**Background**
Physiotherapy clinics need a floor-standing continuous passive motion (CPM) machine for the elbow. After surgery it bends and straightens the arm of a seated or lying patient, slowly, between two angles that the therapist sets. Staff roll it from room to room. We expect to sell 400 a year for five years.

**Goals**
- Move the elbow through 0 to 125 degrees at 0.5 to 5 degrees per second.
- Carry 60 N at the hand grip at any setting, and 160 N on the upper-arm support.
- Fit adults, whose palm lies 290 to 390 mm from the elbow's axis.
- Set the elbow's axis anywhere from 750 to 900 mm above the floor.
- Let the arm's support lean at least 35 degrees toward the control panel's side, and at least 45 degrees sideways, away from the arm.
- Hold the arm where it is when power fails.
- Back off when the arm resists, and let the patient stop the motion without relying on software.

**Constraints**
- Parked beside a treatment chair, with its wheels turned in, the base must stand within 550 x 450 mm. The upper works may overhang it.
- Mass: 22 kg at most, so that one person can tip it over a door sill.
- Mains: 220 V, 60 W at most.
- Stability: it must stand on a 5 degree slope under the rated loads, as IEC 60601-1 asks.
- Indoor use. Outside surfaces are wiped daily with disinfectant cloths.
- Cost aim: 900 euros a machine for material, bought parts and labour. Tooling is spread over the five years.
- Processes and suppliers are open.

The designer's answer:

**What the arm asks of the machine**

The elbow drive is sized at the longest arm. The grip will reach 394 mm, so 60 N makes 60 × 0.394 = 23.6 N m. The moving frame's own weight adds about 3 N m. I rate the joint at 27 N m.

The support stands to one side of the stand. With 160 N at 190 mm and 60 N at 171 mm from the column, the mount carries 41 N m. The head's own weight and a lean toward the arm bring this to about 60 N m. That load sizes the tilts.

**A base that fits beside the chair**

A five-legged star that fills the 550 x 450 mm has its casters on a radius of about 223 mm, so it tips over a line 223 × cos 36° = 180 mm from the middle. Four casters at the corners of a rectangle nearly match that at 177 mm, with 24 mm a side to spare and one caster fewer to buy. I take the rectangle, with the casters 177 and 197 mm out: two 25 x 50 x 2 steel rails and a 4 mm deck, backed by 6 mm plate along the front edge and under the column. Sawn tube and laser-cut plate, welded and powder coated, need no casting patterns at 400 a year.

**Height by hand**

A 25 x 3 tube slides in a 40 x 1.5 tube through 200 mm. At the top, 110 mm still lies between the foot of the acetal bush and the top of the collar. A key in the collar keeps the arm over the base's long side.

A gas spring of 9 × 9.81 = 88 N must carry the roughly 9 kg above the slide, though it costs more. The bush's pin, which crosses the tube, must make way for it. The spring's length, its fastening at both ends and the rise of its force over the 200 mm have to be worked out. A lever and a knob clamp the tube from both sides. To hold about 310 N at a friction of 0.15, each must press with 310 / (2 × 0.15) = 1.0 kN, which an M8 screw gives by hand at about 0.2 × 8 × 1.0 = 1.6 N m.

**Tilts that cannot slip**

Plain friction discs of 35 mm would need 60 / (0.015 × 0.15) = 27 kN of clamping for 60 N m. No hand knob gives that. I cut 36 radial teeth in each face instead, which lock in 10 degree steps. A 20 mm journal on one half is the axle of the other.

An M8 spindle holds the teeth shut. Its head lets the knob come back 1.6 mm and no further, enough for the teeth to clear. Four disc springs keep pressing, so a slack tilt clicks round instead of dropping the head. Pins in slots end the travel at 40 and 10 degrees on the lower tilt, and at 50 and 10 on the upper. The short sides are short because a lean that way moves the load off the base.

The knuckles are turned and milled from 16MnCr5 bar and plated. I estimate 445 mm³ at their weakest section, so 60 N m gives 135 MPa. Prying across the lower tilt, 60 N m pulls its spindle with up to 60 / 0.0175 = 3.4 kN, or 105 MPa in the M8 core. Stainless 304 yields at about 205 and bears that, so spindles and spring seats are turned from it.

**An elbow that holds itself**

A planetary gearmotor on the elbow's axis would need a brake to hold the arm without power, and a circuit to drive it. A worm pair does both jobs, and the cost aim settles it.

A bought 24 V gearmotor gives 26.7 rpm and 3 N m. It drives a single-start worm of module 2 and a bought bronze wheel of 30 teeth.
- Speed: 26.7 × 6 / 30 = 5.3 degrees per second.
- Torque needed from the motor: 27 / (30 × 0.4) = 2.25 N m, at 40% efficiency.
- Torque at the 1.4 A current limit: about 2.75 × 30 × 0.4 = 33 N m.
- Lead angle: atan(2 / 25) = 4.6 degrees. It locks while friction at the thread stays above 0.08 × cos 20° = 0.075, as the 40% implies.

At 33 N m the worm's thrust is 33 / 0.030 = 1.1 kN. A double-row 3201 bearing takes it both ways, and a 6001 floats at the other end. The output shaft runs in two 6004 bearings 60 mm apart. The frame's hub is drawn onto a 1:10 taper, because the torque reverses and a loose fit would knock.

The gear case and its covers are milled and turned from 6061-T6. Worm and shaft are 42CrMo4 with ground seats.

**A frame on both sides of the forearm**

A single tube beside the arm would be twisted by 60 N × 72 mm = 4.3 N m, and a round slide would need a key. Two tubes, 144 mm apart, need none.

The driven tube is S355, 14 x 2.5, with a root of 13.8 mm pressed into the hub. Even if it took all 27 N m, its root would see 27,000 / 211 = 128 MPa. Stainless rods of 8 mm slide in the tubes through 170 mm. Fixed dog-point screws run over flats on the rods and stop them at full reach, however loose the knobs are. At the short end the rods meet the hubs.

**The upper arm's support**

A bent aluminium tray rides on a loop of 10 mm S355 rod, which slides in the block under the head. Drawn right out, each leg carries 80 N at 162 mm: 80 × 162 / 98 = 132 MPa, and a little more in the leg with the stop flat.

**The head's housing**

Folded sheet would need separate brackets for every post and lip. I mould two ABS V0 shells, since 2,000 pairs share the two moulds. Moulding asks for 3 mm walls, 2 degrees of draft and one slide for the openings in the left wall. The seam passes through the elbow's axis, so the shells close round the finished drive.

**Wiring and safety**

No wire crosses a joint, save the one that the buckle switch on the sliding tray will need. Supply, boards, motor and sensors all sit in the head. Only that wire, the mains lead and the patient's button cord leave it.

The controller reverses at 28 N m, or at a lower limit set at the keypad. The button drops the motor relay directly. Behind the software stand two limit switches, and a pin that stops the shaft 4 degrees past either end.

**Building and servicing it**

1. Weld and coat the base. Fit casters, column and lower tilt.
2. Build the gear case aside, then mount it with motor, supply and control board on a 6 mm chassis.
3. Lower the chassis into the bottom shell and bolt the mount on from below. Plug in and close the lid.
4. Set the head on the upper tilt, then add the forearm frame and the tray.

For service, three screws from below free the lid.

**Check against the brief**

- **Elbow range and speed:** range met, 0 to 125 degrees. Speed isn't shown: 5 degrees per second takes 25 of the motor's 26.7 rpm, and what it keeps at 2.25 N m has to be read from its curve. Smooth running at 0.5, and whether the motor still reaches 5 under full load, are to be tested.
- **60 N at the grip:** met by calculation. The grip rods see an estimated 135 MPa at full reach, against about 205. At the drive's limit this is 187 MPa, too close to the yield of 304 for an estimate, so the rods need a stronger steel that still takes their bends. The stirrup that holds the grip then relies on the weld at its pivot, which is to be tested.
- **160 N on the support:** met by calculation. At the drive's limit a stiff elbow presses with 350 N, and the loop sees about 300 MPa against 355.
- **Arm length:** met, 224 to 394 mm.
- **Axis height:** met, 728 to 928 mm. Without the gas spring, nothing carries the head while the clamps are slack, so the user must hold it. The spring does not carry an arm as well, so the height must be set with the tray empty.
- **Lean:** met, 40 and 50 degrees. The arm must come out before a tilt is slackened, because a limp one can overcome the springs. Stiffer disc springs must hold it; their force, and whether the tilt can still be turned by hand, have to be worked out.
- **Holding without power:** expected from the lead angle, to be tested.
- **Backing off and patient stop:** provided, to be tested.
- **Parked size:** met, 500 x 401 mm over the caster forks. Feet with 30 mm pads take 2 × (229 + 15) = 488 by 2 × (209 + 15) = 448 mm, and nothing on them may stand out past the pads. Wheels turned outward reach further.
- **Mass:** not yet shown. The sum of the pieces is about 19.3 kg of the 22, without the parts still to be added.
- **Power:** the supply runs on 220 V. The motor takes 24 × 1.4 = 34 W at most. The total is to be tested.
- **5 degree slope:** missed as a general rule. I estimate 5.1 degrees with the casters braked pointing outward, but under 1 degree with them trailing inward. Four degrees at a centre of gravity about 0.7 m up is 50 mm, and the parking space leaves only 24 mm a side. Before release, feet lowered for treatment, beside wheels turned in, must give the stance of outward ones: 177 + 32 = 209 mm to each side and 197 + 32 = 229 mm to front and rear. That leaves 0.1 degree on an estimate, so it has to be tested on a slope. Lifted, the pads must clear the casters' forks, which sweep through their place up to 88 mm above the floor. How the feet are guided and locked over that travel has to be worked out.
- **Level pull:** a level 60 N at the raised grip needs the upper arm strapped in. Unanswered, about 27 N lifts two wheels. The tray needs a strap with a buckle switch in the stop button's circuit, so that the drive runs only with the arm strapped in. How the switch's wire follows the sliding tray, and how far the feet raise the 27 N, have to be worked out.
- **Wiping:** mostly plated, polished, painted and moulded surfaces, with a bonded panel. The aluminium block, carriage, hubs, hub caps, bearing nose and grip core are drawn bare and must be anodised. Blackened steel can rust if it stays wet, so the tray's screws and the spindles and spring seats of the tilts are stainless. The tilts' disc springs must be stainless too. The head has vents, so cloths only. Resistance of the ABS and of the polycarbonate overlay is to be tested.
- **Cost:** not costed. Material, bought parts, labour and each machine's share of the moulds must be added up against the 900 euros before release. The self-locking worm, the hand-set column, the catalogue drive parts and the welded base serve it.

**Open points**

Not yet in the model that follows are the feet, the strap with its buckle switch, the gas spring, the stronger grip rods, the anodising and the stiffer, stainless tilt springs. They hold up its release.

Their cost is still to be added up, and their mass, for which 2.7 kg are left.

design.py (build123d, millimetres) builds the pieces and their assembly, and ends with product, the parts list, where each made piece names the folder of its shop programs. Its other words: bodies: what moves as one, the first standing still; joins: how the copies of a body hold; joints: a tree, each at 0 in the pose drawn; after: joints that move first; holds_by: the pair that keeps a setting, or hand, or load; stops: copies that meet at the end of a range; couples: gears, screws, belts and cables; followers: pushed along until they touch; cables: drawn only; order: each copy with the way it comes from, and how far; show: about six seconds of the product at work; carries: the load of its use; yearly: how many are made in a year; spec: the ratings, loads, sizes and flows of such a product; turn: leaves its place by turning; drives: what moves each axis; tools: tool points with their payload. Part 1 of 3:

FILE: design.py
"""Floor-standing elbow CPM machine: wheeled base, telescopic column, two tilts, drive head, forearm frame, arm tray."""
import functools
from math import acos, atan, cos, degrees, hypot, pi, radians, sin, sqrt, tan

from build123d import *


X, Y, Z = Vector(1, 0, 0), Vector(0, 1, 0), Vector(0, 0, 1)
PITCH = {2: 0.4, 3: 0.5, 4: 0.7, 5: 0.8, 6: 1, 8: 1.25, 10: 1.5}
CLEAR = {2: 2.4, 3: 3.4, 4: 4.5, 5: 5.5, 6: 6.6, 8: 8.4}
LEAD_IN = 0.5
POINT = 0.3  # height of a drill's point, as a share of its diameter

# ---------------------------------------------------------------- base
BASE_L, BASE_W, BASE_TOP = 500, 380, 150
RAIL_W, RAIL_H, RAIL_WALL, RAIL_R, RAIL_CAP_T = 25, 50, 2, 3, 2
RAIL_L, RAIL_X, RAIL_Z = BASE_L - 2 * RAIL_CAP_T, (BASE_W - RAIL_W) / 2, BASE_TOP - RAIL_H / 2
DECK_W, DECK_L, DECK_EDGE, DECK_TOP = BASE_W - 2 * RAIL_W, 264, 10, 138
DECK_T, BACKING_L, BACKING_TONGUE = 4, 60, 100  # a T-shaped plate backs the deck along its front edge and under the column
BACKING_T, BACKING_Z = DECK_EDGE - DECK_T, DECK_TOP - DECK_EDGE
EDGE_BREAK = 0.5  # on the free edges of deck and backing, for the hand and for the powder coat
DECK_BAR_W, DECK_BAR_T = 120, 15
DECK_BAR_L = 50  # the two flat bars brace the deck's front corners on the rails
CASTER_Y, CASTER_TRAIL, CASTER_TURN = 197, 32, 230
WHEEL_D, WHEEL_W, WHEEL_HUB_D, AXLE_D = 75, 23, 48, 8
RIVET_NUT_D, RIVET_NUT_HEAD = 13, 1.5
CASTER_TOP = BASE_TOP - RAIL_H - RIVET_NUT_HEAD

# ---------------------------------------------------------------- column
FLANGE_D, FLANGE_H, FLANGE_FLOOR = 80, 11, 4
FLANGE_PCD = 60
OUTER_D, OUTER_WALL = 40, 1.5
INNER_D, INNER_WALL = 25, 3
COLLAR_D, COLLAR_H, COLLAR_TOP, LOCK_Z = 42, 50, 472, 451
COLLAR_SPIGOT, COLLAR_SCREWS, COLLAR_SCREW_TURN = 30, (-8, -22), 150
COLUMN_KEY, COLUMN_KEY_AT, COLUMN_GROOVE = (8, 22, 7), -13.5, 1.7  # DIN 6885 A; it keeps the arm over the long side of the base
COLUMN_DOWN, COLUMN_UP = 30, 170  # at its lowest a finger still has 30 between collar and knuckle
BUSH_L, BUSH_PIN_D, BUSH_PIN_L = 30, 5, 35
OUTER_Z, COLLAR_Z = DECK_TOP + FLANGE_FLOOR, COLLAR_TOP - COLLAR_H
INNER_Z, INNER_TOP = OUTER_Z + COLUMN_DOWN, 525
BUSH_Z = COLLAR_Z - COLLAR_SPIGOT - COLUMN_UP - BUSH_L

# ---------------------------------------------------------------- tilts
LOWER_TILT_Z, UPPER_TILT_Z = 551, 613
TILT_SPAN = UPPER_TILT_Z - LOWER_TILT_Z
DISC_D, DISC_T, STEM_D, NECK_R = 35, 12, 20, 5.5
FLARE_D, FLARE_AT, SHOULDER, SHOULDER_R = 34, 19, 22, 4  # each stem flares into its disc, and ends beside the other disc in a radius
# Each tilt goes far toward the side that brings the arm over the base, and stops on the other side before the rated loads could tip the stand
LOWER_RANGE, UPPER_RANGE = (-40, 10), (-10, 50)
TILT_LIFT = 1.6  # the teeth clear at 1.4; teeth and journals are greased with MoS2 grease at assembly
JOURNAL_D, JOURNAL_PLAY, JOURNAL_TOP, JOURNAL_R = 20, 0.03, 11.5, 1  # H7/f6; it is the axle, and bears the head's overhang while the knob is slack
SERRATIONS, SERRATION_ANGLE, SERRATION_R, SERRATION_TOP, DISC_RELIEF = 36, 60, (13, DISC_D / 2 + 0.3), 0.7, 1
TILT_PIN_D, TILT_PIN_L, TILT_PIN_IN, TILT_SLOT_DEPTH = 5, 18, 8.5, 10  # the stop pin lies half sunk along the journal, as a round key
PLUG_L, PLUG_CAP_D = 18, 23
STAR_D, STAR_T, STAR_HUB_D, STAR_HUB_L = 35, 9, 13, 7
SMALL_SCREW, SMALL_STUD, GUIDE_STUD, LOCK_STUD = 5, 10, 8, 10
TILT_HUB_D, TILT_HUB_L, TILT_NUT_L = 16, 4, 10
SPINDLE_D, SPINDLE_L, SPINDLE_HEAD, SPINDLE_SLOT, SPINDLE_SINK = 8, 36, (10, 3), 1.5, (10.5, 5.6)
# DIN 2093 C 25, four in series: 600 N under the tight knob and 390 N under the slack one, so that a slack tilt ratchets and the head stays up
DISC_SPRING, DISC_SPRINGS, SPRING_ROOM, SEAT_D, SEAT_T = (12.2, 25, 0.7), 4, 3.7, 28, 3
SEAT_RIM_H, SPRING_PLAY = 6, 0.4  # the seat's rim guides every spring by its edge, even when the stack stands free
DOG_SCREW, DOG_D, DOG_L, DOG_PLAY, STOP_FLAT = (4, 6), 2.5, 1.25, 0.15, 1.3  # ISO 4028; fixed in a slide, it runs over a flat whose ends are the stops

# ---------------------------------------------------------------- head mount and tray
MOUNT_W, MOUNT_L, MOUNT_T, MOUNT_Z = 74, 60, 5, 657
MOUNT_SPIGOT_D, MOUNT_SQUARE = 14, 40
BLOCK_W, BLOCK_L, BLOCK_H, BLOCK_R = 56, 100, 20, 4
BLOCK_Z = MOUNT_Z + MOUNT_T
GUIDE_D, GUIDE_BORE, GUIDE_BEND = 10, 10.5, 12
GUIDE_Y, GUIDE_Z, GUIDE_FROM, GUIDE_TO = 40, 668, -62, 224
GUIDE_RANGE = (-44, 12)
TRAY_X = 174
CARRIAGE_W, CARRIAGE_L, CARRIAGE_H, CARRIAGE_RAIL, CARRIAGE_WEB, CARRIAGE_Z = 70, 96, 18, 16, 5.6, 657
CARRIAGE_R = 1.5
SPACER_D, SPACER_H, SPACER_AT = 14, 10, [(x, y) for x in (-25, 25) for y in (-26, 26)] + [(0, 0)]
TRAY_PLATE_W, TRAY_PLATE_L, TRAY_PLATE_T = 82, 88, 5
TRAY_PLATE_Z = CARRIAGE_Z + CARRIAGE_H + SPACER_H
TRAY_Z = TRAY_PLATE_Z + TRAY_PLATE_T
TRAY_L, TRAY_T, TRAY_FLAT, WING_ANGLE, WING_L, WING_R = 92, 3, 84, 63, 29, 2
STRAP_SLOT, STRAP_SLOT_AT = (58, 7), 17
TRAY_SCREWS = [(x, y) for x in (-35, 35) for y in (-38, 38)]

# ---------------------------------------------------------------- housing, about the elbow axis
AXIS_Y, AXIS_Z = 107, 758
HALF_W, FRONT, FLOOR, SEAM, DRAFT, WALL = 70, -199, -83, 10, 2, 3
EDGE_R, BROW_R, CHIN_R, CROWN_R, CROWN_Y, HEEL_R = 8, 22, 10, 68, -11, 70
PANEL_Y, PANEL_Z, PANEL_SLOPE = -155, 27.5, 16
BOSS_H, BOSS_END, BOSS_FOOT = 7, 36, (44, 45, 64)  # the foot's reach along the seam, above and below it
BOSS_R = 2  # inside each bend of the boss's wall; the bend's outside has one wall more
LIP_H, LIP_TO, SHUT_OFF = 3, -50, 4
WELLS = [(-52, -179, 2), (52, -179, 2), (-40, 33, 30)]  # x, y, and the height at which the shells meet
WELL_D, WELL_WALL, WELL_DRAFT, INSERT_BOSS_D = 7.5, 2, 1, 8
SHELL_SCREWS = [(-48, -42), (48, -42), (-48, 80), (0, 80)]
VENTS = [(x, y) for x in (-46, 46) for y in range(-24, 25, 8)]
SIDE_VENTS, SIDE_VENT = [(y, -47) for y in range(-166, -129, 6)], (26, 2.5)  # for the supply's heat and the buzzer
INLET_AT, INLET_CUT = (-45, -46), (47, 28)  # IEC 60320 C14 module
STOP_AT, STOP_HOLE = (11, -30), 16.2  # GX16 socket of the patient's stop button
HOLDER_AT, HOLDER_RISE, BUTTON_D = (-45, 5), 14, 20  # the button's clip

# ---------------------------------------------------------------- panel: x across, v up the slope
OVERLAY_W, OVERLAY_L, OVERLAY_T, EMBOSS = 118, 124, 0.3, 0.8
WINDOW_AT, WINDOW = (-13, 92), (65, 42)
OBLONG_KEYS = [(-41 + 19 * k, 55, 15, 11) for k in range(4)] + [(39, v, 18, 13) for v in (82, 103)]
ROUND_KEYS = [(x, v, 15) for x in (-31, 6) for v in (21, 39)] + [(43, 23, 20)]
KEYS = [key[:2] for key in OBLONG_KEYS + ROUND_KEYS]
PANEL_W, PANEL_L, PANEL_T, LEDGE, KEY_HOLE = 112, 120, 1.5, 2.5, 10
PANEL_POSTS, POST_D, POST_L = [(-46, 36), (-12, 13), (27, 40), (46, 66), (31, 113)], 4.2, 6
LCD, PANE_T = (71, 47, 5), 1
BOARD_T, BOARD_R, BOARD_HOLE, PANEL_BOARD, PANEL_SOCKET = 1.6, 2, 3.2, (104, 111), (-13, 30)

# ---------------------------------------------------------------- drive: x along the shaft, y and z about the elbow axis
MODULE, TEETH, WORM_PD, PRESSURE, BACKLASH = 2, 30, 25, 20, 0.3
WHEEL_PD, WORM_LEAD = MODULE * TEETH, pi * MODULE
CENTRES = (WHEEL_PD + WORM_PD) / 2
GEAR_X, GEAR_W, GEAR_BORE, GEAR_HUB_D, GEAR_HUB_L, THREAD_L = 36, 20, 22, 36, 12, 30
CASE_W, CASE_R, CASE_FOOT, CHAMBER_D, SPIGOT_L, CASE_PCD = 40, 43, -70, 67, 4, 75
CASE_HEEL = [(8, CASE_FOOT), (30, -59)]
CASE_SCREW_ANGLES, CAP_SCREW_ANGLES, CAP_PCD = (90, 205, 335), (45, 135, 270), 42  # uneven, so that the cover fits one way only
FOOT_SCREWS = [(x, y) for x in (-13, 13) for y in (-36, -8)]
# 6004, 3201 and 6001: bore, outside, width, shoulder. All are sealed on both sides and close the case, which is packed with worm gear grease.
# The 3201 takes the worm's thrust both ways; the 6001 floats.
MAIN_BEARING, FRONT_BEARING, REAR_BEARING = (20, 42, 12, 27), (12, 32, 15.9, 18.4), (12, 28, 8, 17.1)
INNER_BEARING_X, OUTER_BEARING_X, FRONT_BEARING_Y, REAR_BEARING_Y = 6, 66, -39, 17
END_PLAY, SEAT_PLAY = 0.2, 0.01  # seats of ISO 15 bearings, H7
BACKUP_BORE, BACKUP_T, WORM_NUT = 22, 2, (12, 18, 6)  # DIN 988 and ISO 4035
MAIN_JOURNAL, WORM_JOURNAL = MAIN_BEARING[0] + 0.01, FRONT_BEARING[0] + 0.01  # k6
CASE_FROM, CASE_TO = GEAR_X - CASE_W / 2, GEAR_X + CASE_W / 2
COVER_X, NOSE_FLANGE_T = 2, 5
CAP_D, CAP_T = 52, 4
WORM_END, WORM_END_D, WORM_KEY, WORM_KEY_Y = -59, 10, (3, 8), -53.5
KEY, WHEEL_KEY, KEY_DEPTH = (6, 18), (6, 28), 3.5  # DIN 6885 A
CAM_X, CAM_T, CAM_R, CAM_SEAT_D, CAM_SQUARE, CAM_ARM_W, STOP_PIN_R, STOP_PIN_D, STOP_SLOT_DEPTH = -5, 6, 15, 18, 14, 13, 27, 6, 6
CAM_CORNER, CAM_PLAY = 7.6, 0.1  # one corner of the square is cut off, so that the cam fits one way only
TAIL_X, TAIL_D, CLIP_GROOVE, POT_SCREW_X, POT_FLAT = -17, 13.8, (12, 1.35), -12, 2.5
OVERRUN, SWITCH_LEAD = 4, 1.5  # the pin stops so far beyond the range; the cam meets a switch's lever so far before its end
SWITCH_BODY, SWITCH_HOLES, SWITCH_LEVER, LEVER_ROOT = (20, 10, 6.4), ((-4.75, -7.5), (4.75, -7.5)), 3.5, (-9, 0.6)
POT_X, POT_BRACKET_T, POT_BRACKET_W, POT_WEB_Z, POT_SCREWS = -27, 1.5, 26, -20, ((-7, -32), (7, -32))
CHASSIS_T, CHASSIS_Z = 6, BLOCK_Z + BLOCK_H
CHASSIS_TOP, WORM_Z = CHASSIS_Z + CHASSIS_T, AXIS_Z - CENTRES
MOTOR_Y, MOTOR_SCREWS = 17, [(x, z) for x in (-26, 14) for z in (-14, 14)]
BRACKET_T, BRACKET_FROM, BRACKET_TO, BRACKET_FOOT, BRACKET_SCREWS = 3, -34, 24, 29, ((-26, 21), (17.5, 21))
COUPLING_Y, COUPLING_D, COUPLING_L, COUPLING_HUB = 27.5, 25, 32, 12  # both shafts end 0.5 short of its sliding disc
SUPPLY_SIZE, SUPPLY_EDGE = (76.2, 50.8), 3.175  # 3 x 2 inch supply, its holes 1/8 inch from the edges
SUPPLY_POSTS = [(x * (SUPPLY_SIZE[0] / 2 - SUPPLY_EDGE), y * (SUPPLY_SIZE[1] / 2 - SUPPLY_EDGE)) for x in (-1, 1) for y in (-1, 1)]
SUPPLY_Y, LOW_POST, HIGH_POST = -52, 6, 30
CONTROL_BOARD = (84, 62)
SOCKETS = {"supply": (36, -10), "motor": (36, 6), "limits": (17, 24), "encoder": (2, 24), "angle": (-9.5, 24), "stop": (-20.5, 24), "panel": (-35.5, 0)}
SUPPLY_Z = CHASSIS_TOP + LOW_POST
CONTROL_Z = SUPPLY_Z + BOARD_T + HIGH_POST
EARTH_AT, CLIP_AT, CLIP_T, SADDLE_AT = (-42, 34), (-10, 23), 1.6, (-19, -30, 20)

# ---------------------------------------------------------------- forearm frame: y out along the forearm from the elbow axis
ELBOW_POSE, ELBOW_RANGE = 33, 125
CAM_POSE = 90 - ELBOW_RANGE / 2 + ELBOW_POSE
FRAME_X, FRAME_HALF = 171, 72
NOSE_D, NOSE_END = 62, 83
HUB_D, HUB_X, HUB_T, HUB_CAP_D, HUB_CAP_T = 60, 84, 25, 35, 13
OUTER_HUB_X = HUB_X + 2 * FRAME_HALF
HUB_TAPER, SOCKET_PLAY, SOCKET_FROM, HUB_SCREW_R = 1 / 10, 0.1, 14, 23  # the cap draws the hub onto a taper, which carries the torque without play
ROD_D, ROD_BORE, ROD_BEND = 8, 8.3, 10
TUBE_D, TUBE_WALL = 14, 2.5
ROOT_D, ROOT_PRESS, ROOT_FROM = 13.8, 0.05, 11  # each tube's turned root is pressed to the floor of a bored socket
SLEEVE_D, SLEEVE_L, SLEEVE_Y, SLEEVE_SOCKET, SLEEVE_KNOB_Y, SLEEVE_KNOB_DIP = 19, 42, 186, 10, 207, 33
SLEEVE_STOP_Y = 200.5  # the stop screw, under the knob
BRIDGE_D, BRIDGE_DROP, BRIDGE_BEND = 10, 53, 10
BAND_Y, BAND_ANGLE, BAND_LEG = 205, 58, 16
END_BAR = 324
ARM_TRAVEL = 450 - 280
PIVOT_D, PIVOT_L, PIVOT_Y = 16, 20, 319
PIN_D, PIN_HEAD, PIVOT_BUSH, BUSH_FLANGE, BUSH_FLANGE_D, WAVE_GAP = 10, (13, 1.5), (12, 16), 1, 18, 0.6
STIRRUP_T, STIRRUP_W, STIRRUP_FLAT, STIRRUP_SPLAY, STIRRUP_END = 4, 20, 58, 17, 10
STIRRUP_Y = PIVOT_Y - BUSH_FLANGE - WAVE_GAP
GRIP_Y, GRIP_D, GRIP_WALL, GRIP_L, CORE_D, CORE_L = 224, 25, 5, 108, 15.5, 110


# ================================================================ features that many pieces share
def polar(r, angle):
    return r * cos(radians(angle)), r * sin(radians(angle))


def facing(at, way, x_dir=None):
    """A place whose z points along way."""
    return Location(Plane(origin=at, z_dir=way, x_dir=x_dir))


def stepped(start, *steps, inside=False):
    """A turned outline as (diameter, z), from (diameter, z it ends at[, chamfer at its start, at its end]); corners that stand out are chamfered."""
    points, way = [], 1 if inside else -1
    for k, (d, end, *own) in enumerate(steps):
        proud = [not 0 <= j < len(steps) or way * (steps[j][0] - d) > 2 * LEAD_IN for j in (k - 1, k + 1)]
        a, b = own or [LEAD_IN * p for p in proud]
        points += [(d + 2 * way * a, start), (d, start + a)] if a else [(d, start)]
        points += [(d, end - b), (d + 2 * way * b, end)] if b else [(d, end)]
        start = end
    return points


def revolved(outside, inside=(), mode=Mode.ADD, at=Location()):
    """Revolves the section between two outlines about z."""
    inside = list(inside) or [(0, outside[0][1])]
    if inside[0][0] and inside[0][1] != outside[0][1]:
        inside = [(0, outside[0][1]), (0, inside[0][1])] + inside
    points = list(outside) + ([(0, outside[-1][1])] if inside[-1][1] != outside[-1][1] else []) + inside[::-1]
    points = [(d / 2, z) for k, (d, z) in enumerate(points) if (d, z) != points[k - 1]]
    with BuildSketch(Plane(at * Plane.XZ.location)) as section:
        Polygon(*points, align=None)
    revolve(section.sketch, Axis(at.position, Plane(at).z_dir), mode=mode)


def hole(at, along, d, depth, **more):
    return {"at": tuple(Vector(at)), "along": tuple(Vector(along)), "d": d, "depth": depth, **more}


def tapped(at, along, size, depth, through=False):
    """A tapped hole: depth of full thread, or the thickness that it goes through."""
    depth += 2 * PITCH[size] * through
    return hole(at, along, round(size - PITCH[size] + 0.001, 1), round(depth + 1.5 * PITCH[size] + 0.1, 1), tap=size, tap_depth=depth)


def hole_outline(h):
    d, depth = h.get("ream", h["d"]), h["depth"]
    mouth = [(h["tap"], 0), (h["tap"], h["tap_depth"]), (d, h["tap_depth"])] if "tap" in h else [(d, 0)]
    if "countersink" in h:
        mouth = [(h["countersink"], 0), (mouth[0][0], (h["countersink"] - mouth[0][0]) / 2)] + mouth[1:]
    return mouth + [(d, depth), (0, depth + POINT * d)]


def drill(holes):
    for h in holes:
        revolved(hole_outline(h), mode=Mode.SUBTRACT, at=facing(h["at"], h["along"]))


def peg(at, way, d, length, mode=Mode.ADD):
    with Locations(facing(at, way)):
        Cylinder(d / 2, length, align=(Align.CENTER, Align.CENTER, Align.MIN), mode=mode)


def slab(x, y, z, mode=Mode.ADD):
    with Locations((x[0], y[0], z[0])):
        Box(x[1] - x[0], y[1] - y[0], z[1] - z[0], align=Align.MIN, mode=mode)


def bent_path(start, heading, moves):
    """The line of a bent rod or strip in x and y: moves are lengths, or (angle to the left, radius)."""
    at, edges = Vector(start), []
    for move in moves:
        way = Vector(polar(1, heading))
        if isinstance(move, tuple):
            angle, r = move
            centre = at + way.rotate(Axis.Z, 90 if angle > 0 else -90) * r
            edges.append(Edge.make_three_point_arc(*(centre + (at - centre).rotate(Axis.Z, angle * k / 2) for k in range(3))))
            heading += angle
        else:
            edges.append(Edge.make_line(at, at + way * move))
        at = edges[-1] @ 1
    return Wire(edges)


def bent_rod(d, start, heading, moves):
    path = bent_path(start, heading, moves)
    with BuildPart() as rod:
        with BuildSketch(Plane(path @ 0, z_dir=path % 0)):
            Circle(d / 2)
        sweep(path=path)
        chamfer([f.outer_wire().edge() for f in rod.faces().filter_by(GeomType.PLANE)], LEAD_IN)
    return rod.part


def strip_section(t, start, heading, moves):
    """The section of a bent sheet whose middle follows the moves."""
    sides = []
    for side in (1, -1):
        shifted = [(m[0], m[1] - side * t / 2 * (1 if m[0] > 0 else -1)) if isinstance(m, tuple) else m for m in moves]
        sides.append(bent_path(Vector(start) + Vector(polar(side * t / 2, heading + 90)), heading, shifted))
    ends = [Edge.make_line(sides[0] @ k, sides[1] @ k) for k in (0, 1)]
    return Face(Wire([*sides[0].edges(), *sides[1].edges(), *ends]))


def plain_tube(d, wall, length, holes=()):
    with BuildPart() as tube:
        with BuildSketch():
            Circle(d / 2)
            Circle(d / 2 - wall, mode=Mode.SUBTRACT)
        extrude(amount=length)
        drill(holes)
    return tube.part


def turned(outside, inside=(), holes=()):
    with BuildPart() as piece:
        revolved(outside, inside)
        drill(holes)
    return piece.part


def keyseat(d, z, size, depth, at=Location()):
    """A keyseat for a parallel key, in the +x side of a shaft along z."""
    with BuildSketch(Plane(at * Plane((d / 2 - depth, 0, z), x_dir=Z, z_dir=X).location)) as seat:
        SlotOverall(size[1], size[0])
    extrude(seat.sketch, amount=depth + 1, mode=Mode.SUBTRACT)


def rod_flat(at, d, depth, span):
    """A flat in the +z side of a rod that lies along x of the place."""
    with Locations(at * Pos(span[0], 0, d / 2 - depth)):
        Box(span[1] - span[0], d, d, align=(Align.MIN, Align.CENTER, Align.MIN), mode=Mode.SUBTRACT)


def arc_slot(r, middle, sweep_angle, width):
    with BuildSketch() as slot:
        SlotArc(Edge.make_three_point_arc(*(polar(r, middle + k * sweep_angle / 2) for k in (-1, 0, 1))), width)
    return slot.sketch


# ================================================================ base
RAIL_HOLES = [hole((0, y, -RAIL_H / 2), Z, RIVET_NUT_D, 4) for y in (-CASTER_Y, CASTER_Y)]
FLANGE_BOLTS = [polar(FLANGE_PCD / 2, 45 + 90 * k) for k in range(4)]
DECK_HOLES, BACKING_HOLES = ([hole((x, y, t), -Z, CLEAR[5], t + 1) for x, y in FLANGE_BOLTS] for t in (DECK_T, BACKING_T))


def make_base_rail():
    with BuildPart() as rail:
        with BuildSketch(Plane.XZ):
            RectangleRounded(RAIL_W, RAIL_H, RAIL_R)
            RectangleRounded(RAIL_W - 2 * RAIL_WALL, RAIL_H - 2 * RAIL_WALL, RAIL_R - RAIL_WALL, mode=Mode.SUBTRACT)
        extrude(amount=RAIL_L / 2, both=True)
        drill(RAIL_HOLES)
    return rail.part


def make_rail_cap():
    with BuildPart() as cap:
        with BuildSketch():
            RectangleRounded(RAIL_W, RAIL_H, RAIL_R)
        extrude(amount=RAIL_CAP_T)
    return cap.part


def deck_outline():
    with BuildSketch() as outline:
        Rectangle(DECK_W, DECK_L)
    return outline.sketch


def make_deck():
    with BuildPart() as deck:
        extrude(deck_outline(), amount=DECK_T)
        front, rear = deck.edges().filter_by(Axis.X).group_by(Axis.Y)
        chamfer([front.sort_by(Axis.Z)[-1], *rear], EDGE_BREAK)
        drill(DECK_HOLES)
    return deck.part


def backing_outline():
    with BuildSketch() as outline:
        with Locations((0, -DECK_L / 2)):
            Rectangle(DECK_W, BACKING_L, align=(Align.CENTER, Align.MIN))
            Rectangle(BACKING_TONGUE, (DECK_L + BACKING_TONGUE) / 2, align=(Align.CENTER, Align.MIN))
        fillet([v for v in outline.vertices() if abs(v.X) < BACKING_TONGUE], 10)
    return outline.sketch


def make_deck_backing():
    with BuildPart() as backing:
        extrude(backing_outline(), amount=BACKING_T)
        chamfer(backing.faces().sort_by(Axis.Z)[0].edges().filter_by(lambda e: abs(e.center().X) < DECK_W / 2 - 1), EDGE_BREAK)
        drill(BACKING_HOLES)
    return backing.part


def make_deck_bar():
    with BuildPart() as bar:
        with BuildSketch():
            Rectangle(DECK_BAR_W, DECK_BAR_T)
        extrude(amount=DECK_BAR_L)
    return bar.part


def make_rivet_nut():
    return turned([(19, -RIVET_NUT_HEAD), (19, 0), (RIVET_NUT_D, 0), (RIVET_NUT_D, 15)], [(10, -RIVET_NUT_HEAD), (10, 15)])


def make_caster_stem():
    """Stem and upper race of the bought caster; the floor is z = 0."""
    with BuildPart() as stem:
        revolved([(40, 88), (42, 90), (40, 92.5), (32, 93), (30, 95), (10, 95), (10, CASTER_TOP + 14), (8, CASTER_TOP + 15)])
        peg((0, 0, 81), Z, 14, 7)
        peg((0, 0, 79), Z, 22, 2.9)
        with BuildSketch(Plane.XY.offset(95)):
            RegularPolygon(8.5, 6, major_radius=False)
        extrude(amount=CASTER_TOP - 95)
    return stem.part


def make_caster_fork():
    """Swivel fork with its axle and brake pedal; it trails toward +x."""
    axle, half, crown = (CASTER_TRAIL, WHEEL_D / 2), 16, 23
    with BuildPart() as fork:
        for inset, mode in ((0, Mode.ADD), (2, Mode.SUBTRACT)):
            with BuildSketch(Plane.XY.offset(20)):
                with BuildLine():
                    ThreePointArc(polar(crown - inset, 80), (inset - crown, 0), polar(crown - inset, -80))
                    Polyline(polar(crown - inset, -80), (24, inset - half), (70, inset - half), (70, half - inset), (24, half - inset), polar(crown - inset, 80))
                make_face()
            extrude(amount=67.9 - 3 * inset, mode=mode)
        with BuildSketch(Plane.XZ):
            with BuildLine():
                Polyline((axle[0] + 10, axle[1]), (39, 72), (43, 76), (68, 76), (68, 86), (50, 88), (-24, 88), (-24, 76))
                ThreePointArc((-24, 76), (-7, 58), (axle[0] - 7, axle[1] - 7))
                ThreePointArc((axle[0] - 7, axle[1] - 7), (axle[0] + 5, axle[1] - 8.7), (axle[0] + 10, axle[1]))
            make_face()
        extrude(amount=30, both=True, mode=Mode.INTERSECT)
        peg((0, 0, 80), Z, 14.1, 9, Mode.SUBTRACT)
        slab((46, 62), (-8, 8), (80, 90), Mode.SUBTRACT)
        with BuildSketch(Plane.XZ):
            Polygon((66, 84), (66, 82), (71, 82), (74, 85), (90, 79), (91, 81), (73, 87.5), (70, 84), align=None)
        extrude(amount=12, both=True)
        peg((axle[0], -half, axle[1]), Y, AXLE_D, 2 * half)
        with BuildSketch(Plane.XZ.offset(half), Plane.XZ.offset(-half - 5)):
            with Locations(axle):
                RegularPolygon(6, 6, major_radius=False)
        extrude(amount=5)
    return fork.part


def make_caster_wheel():
    half = WHEEL_W / 2
    return turned([(14, -13.8), (14, 3 - half), (WHEEL_HUB_D - 8, 3 - half), (WHEEL_HUB_D - 6, 1 - half), (WHEEL_HUB_D, 1 - half), (WHEEL_HUB_D, half - 1), (WHEEL_HUB_D - 6, half - 1),
                   (WHEEL_HUB_D - 8, half - 3), (14, half - 3), (14, 13.8)], [(AXLE_D + 0.1, -13.8), (AXLE_D + 0.1, 13.8)])


def make_caster_tyre():
    with BuildPart() as tyre:
        Cylinder(WHEEL_D / 2, WHEEL_W)
        fillet(tyre.edges().filter_by(GeomType.CIRCLE), 6)
        Hole(WHEEL_HUB_D / 2)
    return tyre.part


# ================================================================ column
FLANGE_OUTSIDE = [(FLANGE_D - 1, 0), (FLANGE_D, 0.5), (FLANGE_D, FLANGE_H - 4), (FLANGE_D - 8, FLANGE_H)]
FLANGE_INSIDE = stepped(0, (14, FLANGE_FLOOR), (OUTER_D + 0.2, FLANGE_H), inside=True)
FLANGE_HOLES = [tapped((x, y, 0), Z, 5, 7.5) for x, y in FLANGE_BOLTS]
OUTER_L, INNER_L, OUTER_BORE = COLLAR_Z - OUTER_Z, INNER_TOP - INNER_Z, OUTER_D - 2 * OUTER_WALL
COLLAR_SCREW_WAY = Vector(polar(1, COLLAR_SCREW_TURN))
OUTER_HOLES = [hole(COLLAR_SCREW_WAY * OUTER_D / 2 + Z * (OUTER_L + z), -COLLAR_SCREW_WAY, 4.2, 4) for z in COLLAR_SCREWS]
REARWARD = Rot(0, 0, 90)
GROOVE_SIZE = (COLUMN_KEY[0] + 0.1, COLUMN_KEY[1] + COLUMN_DOWN + COLUMN_UP + 2)
GROOVE_Z = COLLAR_Z + COLUMN_KEY_AT + (COLUMN_DOWN - COLUMN_UP) / 2 - INNER_Z
KEY_WINDOW = (OUTER_BORE - INNER_D) / 2 + 1.5
INNER_HOLES = [hole((0, INNER_D / 2, BUSH_Z + BUSH_L / 2 - INNER_Z), -Y, BUSH_PIN_D - 0.2, INNER_D + 2, ream=BUSH_PIN_D - 0.02)]
COLLAR_OUTSIDE = stepped(-COLLAR_SPIGOT, (OUTER_BORE - 0.3, 0), (COLLAR_D, COLLAR_H, 0.5, 1))
COLLAR_INSIDE = stepped(-COLLAR_SPIGOT, (INNER_D + 0.2, COLLAR_H), inside=True)
COLLAR_HOLES = ([tapped((s * COLLAR_D / 2, 0, LOCK_Z - COLLAR_Z), -s * X, 8, 10, True) for s in (1, -1)]
                + [tapped(COLLAR_SCREW_WAY * OUTER_BORE / 2 + Z * z, -COLLAR_SCREW_WAY, 4, 6.5, True) for z in COLLAR_SCREWS])
BUSH_OUTSIDE, BUSH_INSIDE = stepped(0, (OUTER_BORE - 0.4, BUSH_L, 1, 1)), stepped(0, (INNER_D + 0.1, BUSH_L), inside=True)
BUSH_HOLES = [hole((0, OUTER_BORE / 2, BUSH_L / 2), -Y, BUSH_PIN_D + 0.1, OUTER_BORE + 2)]


def make_column_flange():
    return turned(FLANGE_OUTSIDE, FLANGE_INSIDE, FLANGE_HOLES)


def make_outer_tube():
    return plain_tube(OUTER_D, OUTER_WALL, OUTER_L, OUTER_HOLES)


def make_inner_tube():
    with BuildPart() as tube:
        add(plain_tube(INNER_D, INNER_WALL, INNER_L, INNER_HOLES))
        keyseat(INNER_D, GROOVE_Z, GROOVE_SIZE, COLUMN_GROOVE, REARWARD)
    return tube.part


def make_collar():
    with BuildPart() as collar:
        revolved(COLLAR_OUTSIDE, COLLAR_INSIDE)
        keyseat(OUTER_BORE, COLUMN_KEY_AT, COLUMN_KEY, KEY_WINDOW, REARWARD)
        drill(COLLAR_HOLES)
    return collar.part


def make_guide_bush():
    return turned(BUSH_OUTSIDE, BUSH_INSIDE, BUSH_HOLES)


def star(hub):
    """The five lobes of a knob, above its hub."""
    with BuildPart() as lobes:
        with BuildSketch(Plane.XY.offset(hub)) as outline:
            Circle(STAR_D / 2)
            with PolarLocations(STAR_D / 2 + 5, 5, 36):
                Circle(10.5, mode=Mode.SUBTRACT)
            fillet(outline.vertices(), 1.5)
        extrude(amount=STAR_T)
        chamfer(lobes.faces().sort_by(Axis.Z)[-1].edges(), 0.8)
    return lobes.part


def star_knob(size, stud):
    """Its stud points to -z."""
    with BuildPart() as knob:
        add(star(STAR_HUB_L))
        revolved([(size - 1, -stud), (size, 0.5 - stud), (size, 0), (STAR_HUB_D, 0), (STAR_HUB_D, STAR_HUB_L)])
    return knob.part


def make_tilt_knob():
    with BuildPart() as knob:
        add(star(TILT_HUB_L))
        peg((0, 0, 0), Z, TILT_HUB_D, TILT_HUB_L)
        peg((0, 0, 0), Z, SPINDLE_D, TILT_NUT_L, Mode.SUBTRACT)
    return knob.part


def make_round_knob():
    return turned([(4, -GUIDE_STUD), (5, 0.5 - GUIDE_STUD), (5, 0), (19, 0), (21, 1), (21, 7), (18, 8.5)])


def make_clamp_lever():
    """Adjustable clamping lever; its stud points to -z and its handle to +x."""
    with BuildPart() as lever:
        with BuildSketch(Plane((6, 0, 16), x_dir=(14, 0, 9), z_dir=(-9, 0, 14))):
            with Locations((15, 0)):
                SlotOverall(36, 10)
        extrude(amount=3, both=True)
        fillet(lever.edges().filter_by(lambda e: e.length > 7), 1.5)
        revolved([(7, -LOCK_STUD), (8, 0.5 - LOCK_STUD), (8, 0), (11, 0), (11, 3), (15, 4), (15, 17), (12, 19.5)])
        peg((0, 0, 18), Z, 9, 5, Mode.SUBTRACT)
        add(Pos(0, 0, 18) * button_screw(4, 1))
    return lever.part


# ================================================================ tilts
WAIST = Vector(STEM_D / 2 + NECK_R, -sqrt((DISC_D / 2 + NECK_R) ** 2 - (STEM_D / 2 + NECK_R) ** 2))  # centre of the hollow between rim and neck
WAIST_TOUCH = WAIST * (DISC_D / (DISC_D + 2 * NECK_R))


def disc_outline():
    """A knuckle's disc with its neck toward -y."""
    with BuildSketch() as outline:
        with BuildLine():
            ThreePointArc((-WAIST_TOUCH.X, WAIST_TOUCH.Y), (0, DISC_D / 2), WAIST_TOUCH)
            for x in (-1, 1):
                ThreePointArc((x * WAIST_TOUCH.X, WAIST_TOUCH.Y), (x * STEM_D / 2, WAIST.Y), (x * WAIST.X, WAIST.Y - NECK_R))
            Polyline((WAIST.X, WAIST.Y - NECK_R), (WAIST.X, -DISC_D), (-WAIST.X, -DISC_D), (-WAIST.X, WAIST.Y - NECK_R))
        make_face()
    return outline.sketch


def flare_start(stem_d):
    """How far from the disc's middle a stem begins to flare."""
    return FLARE_AT + (FLARE_D - stem_d) / 2


def serration_depth(r):
    return pi * r / (2 * SERRATIONS) / tan(radians(SERRATION_ANGLE / 2))


GROOVE_R = (SERRATION_R[0] - 0.5, SERRATION_R[1])


def serration_groove():
    """A V along x that deepens outward and ends in the cutter's cone."""
    points, top = [], SERRATION_TOP + 0.3
    for r, angles in zip(GROOVE_R, (range(90, 271, 30), range(-90, 91, 30))):
        points += [(r, 0, -serration_depth(r))] + [Vector(r, 0, top) + Vector(polar((top + serration_depth(r)) * tan(radians(SERRATION_ANGLE / 2)), a)) for a in angles]
    with BuildPart() as groove:
        ConvexPolyhedron(points)
    return groove.part


SERRATION_ANGLES = [(k + 0.25) * 360 / SERRATIONS for k in range(SERRATIONS)]
SPINDLE_AT = SPINDLE_SINK[1] - TILT_LIFT - DISC_T
SPINDLE_HOLE = tapped((0, 0, JOURNAL_TOP), -Z, SPINDLE_D, JOURNAL_TOP + DISC_T - SPINDLE_SINK[1], True)


def tilt_slot(travel):
    return JOURNAL_D / 2, 0, travel[1] - travel[0] - 1, TILT_PIN_D + 0.2


def tilt_pin_at(travel):
    return polar(JOURNAL_D / 2, sum(travel) / 2)


def tilt_pin_hole(travel):
    return hole((*tilt_pin_at(travel), JOURNAL_TOP), -Z, TILT_PIN_D - 0.2, JOURNAL_TOP + TILT_PIN_IN + 1, ream=TILT_PIN_D - 0.02)


@functools.cache
def knuckle_disc(stem_d, travel, bored):
    """Half of a rosette joint with its neck, teeth toward +z. One half carries the journal and the stop pin; the bored half has the pin's slot."""
    with BuildPart() as disc:
        extrude(Plane.XY.offset(-DISC_T) * disc_outline(), amount=DISC_T + JOURNAL_TOP, dir=Z)
        with BuildSketch():
            with Locations((0, -flare_start(stem_d))):
                Rectangle(DISC_D, 2 * DISC_D, align=Align.MIN)
            with Locations((FLARE_D / 2, -flare_start(stem_d))):
                Circle((FLARE_D - stem_d) / 2, mode=Mode.SUBTRACT)
            with Locations((FLARE_D / 2, -FLARE_AT)):
                Rectangle(DISC_D, DISC_D, align=(Align.MIN, Align.MAX), mode=Mode.SUBTRACT)
        revolve(axis=Axis.Y, mode=Mode.INTERSECT)
        with BuildSketch(Plane.YZ) as room:
            with Locations((-SHOULDER, SERRATION_TOP)):
                Rectangle(2 * SHOULDER, DISC_D, align=Align.MIN)
            fillet(room.vertices().sort_by_distance((-SHOULDER, 0))[0], SHOULDER_R)
        extrude(amount=DISC_D, both=True, mode=Mode.SUBTRACT)
        if bored:
            peg((0, 0, -DISC_RELIEF), Z, 2 * SERRATION_R[0], DISC_T, Mode.SUBTRACT)
            revolved(stepped(-DISC_T, (JOURNAL_D, -DISC_RELIEF, 0, LEAD_IN), inside=True), mode=Mode.SUBTRACT)
            extrude(arc_slot(*tilt_slot(travel)), amount=TILT_SLOT_DEPTH, dir=-Z, mode=Mode.SUBTRACT)
        else:
            with BuildSketch(Plane.XZ) as journal:
                r = (JOURNAL_D - JOURNAL_PLAY) / 2
                Polygon((0, 0), (SERRATION_R[0], 0), (SERRATION_R[0], SERRATION_TOP), (r, SERRATION_TOP), (r, JOURNAL_TOP), (0, JOURNAL_TOP), align=None)
                fillet(journal.vertices().sort_by_distance((r, SERRATION_TOP))[0], JOURNAL_R)
                chamfer(journal.vertices().sort_by_distance((r, JOURNAL_TOP))[0], 0.3)
            revolve(axis=Axis.Z)
            drill([SPINDLE_HOLE, tilt_pin_hole(travel)])
            peg((0, 0, -DISC_T), Z, *SPINDLE_SINK, Mode.SUBTRACT)
        groove = serration_groove()
        add([groove.rotate(Axis.Z, a) for a in SERRATION_ANGLES], mode=Mode.SUBTRACT)
    return disc.part


# where each disc stands in its knuckle, whose stem lies along z, its tilt's range, and whether it is the bored half
LOWER_DISCS = [(facing((0, 0, 0), -X, -Y), LOWER_RANGE, False)]
MIDDLE_DISCS = [(facing((0, 0, 0), X, -Y), LOWER_RANGE, True), (facing((0, 0, TILT_SPAN), -Y, X), UPPER_RANGE, False)]
UPPER_DISCS = [(facing((0, 0, 0), Y, X), UPPER_RANGE, True)]
PLUG_TOP, MOUNT_RISE = INNER_TOP - LOWER_TILT_Z, MOUNT_Z - UPPER_TILT_Z
LOWER_STEM = stepped(PLUG_TOP - PLUG_L, (INNER_D - 2 * INNER_WALL - 0.3, PLUG_TOP), (PLUG_CAP_D, -flare_start(PLUG_CAP_D), 0, 0))
MIDDLE_STEM = stepped(flare_start(STEM_D), (STEM_D, TILT_SPAN - flare_start(STEM_D), 0, 0))
UPPER_STEM = stepped(flare_start(STEM_D), (STEM_D, MOUNT_RISE, 0, 0), (MOUNT_SPIGOT_D - 0.3, MOUNT_RISE + MOUNT_T - 0.5))


def knuckle(stem, stem_d, discs):
    with BuildPart() as piece:
        revolved(stem)
        for place, travel, bored in discs:
            add(place * knuckle_disc(stem_d, travel, bored))
    return piece.part


def make_lower_knuckle():
    return knuckle(LOWER_STEM, PLUG_CAP_D, LOWER_DISCS)


def make_middle_knuckle():
    return knuckle(MIDDLE_STEM, STEM_D, MIDDLE_DISCS)


def make_upper_knuckle():
    return knuckle(UPPER_STEM, STEM_D, UPPER_DISCS)


SPINDLE_RELIEF = (6.2, 2.5)
SPINDLE_OUTSIDE = stepped(-SPINDLE_HEAD[1], (SPINDLE_HEAD[0], 0, 0.5, 0), (SPINDLE_D, SPINDLE_L, 0, 0.9))
SEAT_H, SEAT_BORE, SEAT_WELL_D = SEAT_T + SEAT_RIM_H, CLEAR[SPINDLE_D], DISC_SPRING[1] + SPRING_PLAY
SEAT_SLEEVE_D, SEAT_SLEEVE_TOP, SEAT_CHAMFER = DISC_SPRING[0] - 0.2, SEAT_T + SPRING_ROOM, 0.3
SEAT_OUTSIDE = stepped(0, (SEAT_D, SEAT_H, LEAD_IN, SEAT_CHAMFER))


def make_tilt_spindle():
    """Threaded M8 from its relief to its tip."""
    with BuildPart() as spindle:
        revolved(SPINDLE_OUTSIDE)
        revolved([(SPINDLE_D, 0), (SPINDLE_D, SPINDLE_RELIEF[1])], [(SPINDLE_RELIEF[0], 0), SPINDLE_RELIEF], Mode.SUBTRACT)
        slab((-SPINDLE_D, SPINDLE_D), (-SPINDLE_SLOT / 2, SPINDLE_SLOT / 2), (-SPINDLE_HEAD[1], SPINDLE_SLOT - SPINDLE_HEAD[1]), Mode.SUBTRACT)
    return spindle.part


def make_spring_seat():
    """The tight knob bears on its sleeve, before the springs are flat."""
    with BuildPart() as seat:
        revolved(SEAT_OUTSIDE, stepped(SEAT_T, (SEAT_WELL_D, SEAT_H, 0, SEAT_CHAMFER), inside=True))
        revolved(stepped(SEAT_T, (SEAT_SLEEVE_D, SEAT_SLEEVE_TOP, 0, SEAT_CHAMFER)))
        peg((0, 0, 0), Z, SEAT_BORE, SEAT_H, Mode.SUBTRACT)
    return seat.part


SPRING_RISE = (SPRING_ROOM + 0.2) / DISC_SPRINGS


def make_tilt_spring():
    """A disc spring about its middle plane, its rim toward +z."""
    bore, outside, t = DISC_SPRING
    low, high = -SPRING_RISE / 2, SPRING_RISE / 2
    with BuildPart() as spring:
        with BuildSketch(Plane.XZ):
            Polygon((bore / 2, low), (outside / 2, high - t), (outside / 2, high), (bore / 2, low + t), align=None)
        revolve(axis=Axis.Z)
    return spring.part


# ================================================================ head mount, guide and tray
MOUNT_BOLTS = [(x * MOUNT_SQUARE / 2, y * MOUNT_SQUARE / 2) for x in (-1, 1) for y in (-1, 1)]
BLOCK_BOLT_HOLES = [hole((x, y, 0), Z, CLEAR[6], BLOCK_H + 1) for x, y in MOUNT_BOLTS]
BLOCK_CHANNEL = MOUNT_L / 2 + 1
BLOCK_ROD_HOLES = [hole((BLOCK_W / 2, y, GUIDE_Z - BLOCK_Z), -X, GUIDE_BORE, BLOCK_W + 1, countersink=GUIDE_BORE + 1) for y in (-GUIDE_Y, GUIDE_Y)]
BLOCK_KNOB_HOLE = tapped((0, -GUIDE_Y, -MOUNT_T), Z, SMALL_SCREW, 7, True)
BLOCK_STOP_HOLE = tapped((0, BLOCK_L / 2, GUIDE_Z - BLOCK_Z), -Y, DOG_SCREW[0], 5.5, True)
CARRIAGE_ROD_HOLES = [hole((CARRIAGE_W / 2, y, GUIDE_Z - CARRIAGE_Z), -X, GUIDE_BORE, CARRIAGE_W + 1, countersink=GUIDE_BORE + 1) for y in (-GUIDE_Y, GUIDE_Y)]
CARRIAGE_KNOB_HOLES = [tapped((0, y, 0), Z, SMALL_SCREW, 7, True) for y in (-GUIDE_Y, GUIDE_Y)]
CARRIAGE_WEB_HOLES = [hole((x, y, CARRIAGE_H - CARRIAGE_WEB), Z, CLEAR[4], CARRIAGE_WEB + 1) for x, y in SPACER_AT]
GUIDE_LEG = GUIDE_TO - GUIDE_FROM - GUIDE_BEND
GUIDE_PATH = ((GUIDE_FROM, -GUIDE_Y), 0, [GUIDE_LEG, (90, GUIDE_BEND), 2 * (GUIDE_Y - GUIDE_BEND), (90, GUIDE_BEND), GUIDE_LEG])
GUIDE_FLAT_SPAN = (-GUIDE_RANGE[1] - DOG_D / 2, -GUIDE_RANGE[0] + DOG_D / 2)
SPACER_OUTSIDE, SPACER_INSIDE = stepped(0, (SPACER_D, SPACER_H)), stepped(0, (CLEAR[4], SPACER_H, 0, 0), inside=True)
TRAY_PLATE_HOLES = ([tapped((x, y, TRAY_PLATE_T), -Z, 4, TRAY_PLATE_T, True) for x, y in SPACER_AT]
                    + [hole((x, y, TRAY_PLATE_T), -Z, CLEAR[3], TRAY_PLATE_T + 1) for x, y in TRAY_SCREWS])
TRAY_HOLES = [hole((x, y, TRAY_T), -Z, CLEAR[3], TRAY_T + 1, countersink=6.8) for x, y in TRAY_SCREWS]


def make_head_flange():
    with BuildPart() as flange:
        with BuildSketch():
            RectangleRounded(MOUNT_W, MOUNT_L, 2)
            Circle(MOUNT_SPIGOT_D / 2, mode=Mode.SUBTRACT)
            with Locations(*MOUNT_BOLTS):
                Circle(CLEAR[6] / 2, mode=Mode.SUBTRACT)
        extrude(amount=MOUNT_T)
    return flange.part


def make_guide_block():
    with BuildPart() as block:
        with BuildSketch(Plane.XY.offset(-MOUNT_T)):
            RectangleRounded(BLOCK_W, BLOCK_L, BLOCK_R / 2)
        extrude(amount=BLOCK_H + MOUNT_T)
        slab((-BLOCK_W, BLOCK_W), (-BLOCK_CHANNEL, BLOCK_CHANNEL), (-MOUNT_T, 0), Mode.SUBTRACT)
        drill(BLOCK_BOLT_HOLES + BLOCK_ROD_HOLES + [BLOCK_KNOB_HOLE, BLOCK_STOP_HOLE])
    return block.part


def make_guide_loop():
    with BuildPart() as loop:
        add(bent_rod(GUIDE_D, *GUIDE_PATH))
        rod_flat(facing((0, GUIDE_Y, 0), Y, X), GUIDE_D, STOP_FLAT, GUIDE_FLAT_SPAN)
    return loop.part


def make_tray_carriage():
    inner = CARRIAGE_L / 2 - CARRIAGE_RAIL
    with BuildPart() as carriage:
        with BuildSketch():
            RectangleRounded(CARRIAGE_W, CARRIAGE_L, CARRIAGE_R)
        extrude(amount=CARRIAGE_H)
        slab((-CARRIAGE_W, CARRIAGE_W), (-inner, inner), (0, CARRIAGE_H - CARRIAGE_WEB), Mode.SUBTRACT)
        drill(CARRIAGE_ROD_HOLES + CARRIAGE_KNOB_HOLES + CARRIAGE_WEB_HOLES)
    return carriage.part


def make_tray_spacer():
    return turned(SPACER_OUTSIDE, SPACER_INSIDE)


def tray_plate_outline():
    with BuildSketch() as outline:
        RectangleRounded(TRAY_PLATE_W, TRAY_PLATE_L, 2)
    return outline.sketch


def make_tray_plate():
    with BuildPart() as plate:
        extrude(tray_plate_outline(), amount=TRAY_PLATE_T)
        drill(TRAY_PLATE_HOLES)
    return plate.part

def make_tray():
    bend = (WING_ANGLE, 1.5 * TRAY_T)
    with BuildPart() as tray:
        extrude(Plane.XZ * strip_section(TRAY_T, (0, TRAY_T / 2), 0, [TRAY_FLAT / 2, bend, WING_L]), amount=TRAY_L / 2, both=True)
        fillet([e for e in tray.edges().filter_by(GeomType.LINE) if abs(e.length - TRAY_T) < 0.01 and e.center().X > 0.6 * TRAY_FLAT], WING_R)
        root = Plane.XZ.from_local_coords(bent_path((0, TRAY_T / 2), 0, [TRAY_FLAT / 2, bend]) @ 1)
        wing = Plane(root, x_dir=Y, z_dir=(-sin(radians(WING_ANGLE)), 0, cos(radians(WING_ANGLE))))
        with BuildSketch(wing):
            with Locations((0, -STRAP_SLOT_AT)):
                SlotOverall(*STRAP_SLOT)
        extrude(amount=TRAY_T, both=True, mode=Mode.SUBTRACT)
        mirror(about=Plane.YZ)
        drill(TRAY_HOLES)
    return tray.part


# ================================================================ housing
SEAM_PLANE = Plane((0, 0, 0), x_dir=X, z_dir=(0, -sin(radians(SEAM)), cos(radians(SEAM))))
PANEL_PLANE = Plane((0, PANEL_Y, PANEL_Z), x_dir=X, z_dir=(0, -sin(radians(PANEL_SLOPE)), cos(radians(PANEL_SLOPE))))
RISE, LEAN = tan(radians(SEAM)), tan(radians(DRAFT))


def panel_height(y, inset=0):
    return PANEL_Z + (y - PANEL_Y) * tan(radians(PANEL_SLOPE)) - inset / cos(radians(PANEL_SLOPE))


CROWN = Vector(CROWN_Y, panel_height(CROWN_Y, CROWN_R))
_along, _off = CROWN.dot(Vector(polar(1, SEAM))), CROWN.dot(Vector(polar(1, SEAM + 90)))
REAR = (_along + sqrt(CROWN_R ** 2 - _off ** 2)) * cos(radians(SEAM))


def side_plane(hand, side, inset=0):
    """A drafted side wall, facing out: hand 1 right, -1 left; side 1 above the seam, -1 below."""
    return Plane((hand * (HALF_W - inset), 0, 0), z_dir=(hand, -side * LEAN * RISE, side * LEAN))


def boss_section(side, height, along, across):
    """Half of an oval on the side wall, upright where it crosses the seam, and running on a little past it."""
    spots = [polar(1, 10 * k) for k in range(-1, 20)]
    points = [Vector(HALF_W + height - LEAN * across * s, along * c, along * c * RISE + side * across * s) for c, s in spots]
    return Wire([Edge.make_spline(points, parameters=list(range(len(points)))), Edge.make_line(points[-1], points[0])])


@functools.cache
def shell_body(side, inset=0):
    """The solid half of the housing above (1) or below (-1) the seam, or with an inset the room in it."""
    front, rear, past = Vector(FRONT + inset, FRONT * RISE), Vector(REAR - inset, REAR * RISE), 20
    front_way, rear_way = Vector(LEAN, side), Vector(-LEAN, side)
    with BuildPart() as body:
        with BuildSketch(Plane.YZ) as profile:
            if side > 0:
                brow = front + front_way * ((panel_height(front.X, inset) - front.Y) / (1 - LEAN * tan(radians(PANEL_SLOPE))))
                crown = [CROWN + Vector(polar(CROWN_R - inset, a)) for a in (90 + PANEL_SLOPE, 45, -5)]
                with BuildLine():
                    Polyline(crown[2], front - front_way * past, brow, crown[0])
                    ThreePointArc(*crown)
                make_face()
                corners = [(brow, BROW_R)]
            else:
                chin, heel = (p + way * (p.Y - FLOOR - inset) for p, way in ((front, front_way), (rear, rear_way)))
                Polygon(chin, heel, rear - rear_way * past, front - front_way * past, align=None)
                corners = [(chin, CHIN_R), (heel, HEEL_R)]
            for corner, r in corners:
                fillet(profile.vertices().sort_by_distance(corner)[0], r - inset)
        extrude(amount=HALF_W + past, both=True)
        for hand in (1, -1):
            split(bisect_by=side_plane(hand, side, inset), keep=Keep.BOTTOM)
        fillet([e for f in body.faces() if abs(f.normal_at().X) > 0.9 for e in f.edges() if side * SEAM_PLANE.to_local_coords(e.center()).Z > -10], EDGE_R - inset)
        foot = boss_section(side, -inset - 0.3, BOSS_FOOT[0], BOSS_FOOT[1 if side > 0 else 2])
        add(Solid.make_loft([foot, boss_section(side, BOSS_H - inset, BOSS_END, BOSS_END)], ruled=True))
        flank = body.faces().sort_by_distance((HALF_W + BOSS_H - inset, 0, side * BOSS_FOOT[0]))[0]
        crest, root = flank.edges().sort_by(SortBy.LENGTH)[-2:]
        fillet(root, BOSS_R + inset)
        fillet(body.edges().sort_by_distance(crest @ 0.5)[0], BOSS_R + WALL - inset)
        split(bisect_by=SEAM_PLANE, keep=Keep.TOP if side > 0 else Keep.BOTTOM)
    return body.part


def nose_notch(side):
    """The half hole for the bearing nose, open toward the seam."""
    r, past = NOSE_D / 2 + 0.6, 10
    y, z = polar(r, SHUT_OFF)
    mouth = y + (z + past) * tan(radians(SHUT_OFF))
    with BuildPart() as notch:
        with BuildSketch(Plane.YZ.offset(HALF_W - 2 * WALL)):
            Circle(r)
            Polygon(*[(-y, side * z), (-mouth, -side * past), (mouth, -side * past), (y, side * z)][::side], align=None)
        extrude(amount=BOSS_H + 3 * WALL)
    return notch.part


def seam_step(side, inset, height):
    """The housing's section at the seam, inset, raised round the front and sides: the lip's outside, or its rebate."""
    section = shell_body(side, inset).faces().filter_by(SEAM_PLANE).sort_by(SortBy.AREA)[-1]
    with BuildPart() as step:
        extrude(section, amount=height, dir=Z)
        split(bisect_by=Plane((0, LIP_TO, 0), z_dir=Y), keep=Keep.BOTTOM)
    return step.part


def lower_shell_lip():
    return seam_step(-1, WALL / 2 + 0.2, LIP_H) - seam_step(-1, WALL, LIP_H)


def upper_shell_rebate():
    return seam_step(1, WALL / 2, LIP_H + 0.4)


def cone(x, y, low, high):
    """A drafted post between two (diameter, z)."""
    with BuildPart() as post:
        revolved([low, high], at=Pos(x, y))
    return post.part


def well_cone(x, y, top, d):
    return cone(x, y, (d + 2 * tan(radians(WELL_DRAFT)) * (top - FLOOR + 1), FLOOR - 1), (d, top))


CHASSIS_SEAT = CHASSIS_Z - AXIS_Z


def lower_shell_posts():
    """What stands inside the lower shell: screw wells and the seats of the chassis."""
    return ([well_cone(x, y, top, WELL_D + 2 * WELL_WALL) for x, y, top in WELLS]
            + [cone(x, y - AXIS_Y, (14.5, FLOOR + 1), (14, CHASSIS_SEAT)) for x, y in SHELL_SCREWS])


def lower_shell_openings():
    """What is sunk into the lower shell from below."""
    with BuildPart() as openings:
        for x, y, top in WELLS:
            add(well_cone(x, y, top - WALL, WELL_D))
            peg((x, y, top - WALL - 1), Z, CLEAR[3], WALL + 1)
        for x, y in SHELL_SCREWS:
            add(cone(x, y - AXIS_Y, (9.5, FLOOR - 1), (9, CHASSIS_SEAT - WALL)))
            peg((x, y - AXIS_Y, FLOOR), Z, CLEAR[4], CHASSIS_SEAT - FLOOR)
        with BuildSketch(Plane((0, -AXIS_Y, FLOOR - 1))):
            RectangleRounded(BLOCK_W + 1.5, BLOCK_L + 1.5, BLOCK_R / 2)
            with Locations(*VENTS):
                SlotOverall(20, 3)
        extrude(amount=WALL + 1)
    return list(openings.part.solids())


def on_left_wall(y, z):
    """A place on the outside of the left wall: z out, x toward the front."""
    wall = side_plane(-1, 1 if z > y * RISE else -1)
    return facing((-HALF_W + LEAN * abs(y * RISE - z), y, z), wall.z_dir, wall.z_dir.cross(-Z))


def lower_shell_ports():
    """Vents and the holes for the mains inlet and the stop socket, drawn by one slide."""
    with BuildPart() as ports:
        with BuildSketch(Plane.YZ.offset(2 * WALL + 1 - HALF_W)):
            with Locations(INLET_AT):
                RectangleRounded(INLET_CUT[0] + 0.4, INLET_CUT[1] + 0.4, 1)
            with Locations(STOP_AT):
                Circle(STOP_HOLE / 2)
            with Locations(*SIDE_VENTS):
                SlotOverall(*SIDE_VENT, rotation=90)
        extrude(amount=-HALF_W)
    return list(ports.part.solids())


def make_lower_shell():
    with BuildPart() as shell:
        add(shell_body(-1))
        add(shell_body(-1, WALL).cut(*lower_shell_posts()), mode=Mode.SUBTRACT)
        add([post.split(SEAM_PLANE) for post in lower_shell_posts()[:len(WELLS)]])
        add(lower_shell_lip())
        add([*lower_shell_openings(), *lower_shell_ports(), nose_notch(-1)], mode=Mode.SUBTRACT)
    return shell.part


def ceiling(y):
    return CROWN.Y + sqrt((CROWN_R - WALL) ** 2 - (y - CROWN_Y) ** 2) if y > CROWN_Y else panel_height(y, WALL) - 1


def upper_shell_posts():
    """Bosses for the threaded inserts."""
    return [cone(x, y, (INSERT_BOSS_D, top), (INSERT_BOSS_D + 1, top + 30)) - cone(x, y, (4, top), (3.8, ceiling(y) + 0.5)) for x, y, top in WELLS]


def upper_shell_openings():
    """The recess of the panel plate, and the opening inside its ledge."""
    slip = PANEL_T * tan(radians(PANEL_SLOPE))
    with BuildPart() as openings:
        for inset, depth in ((-0.3, PANEL_T), (LEDGE, WALL)):
            with BuildSketch(PANEL_PLANE.offset(-depth)):
                with Locations((0, OVERLAY_L / 2 - slip / 2)):
                    RectangleRounded(PANEL_W - 2 * inset, PANEL_L + slip - 2 * inset, 2)
            extrude(amount=2 * WALL, dir=Z)
    return [openings.part]


def make_upper_shell():
    with BuildPart() as shell:
        add(shell_body(1))
        add(shell_body(1, WALL).cut(*upper_shell_posts()), mode=Mode.SUBTRACT)
        add([upper_shell_rebate(), *upper_shell_openings(), nose_notch(1)], mode=Mode.SUBTRACT)
    return shell.part
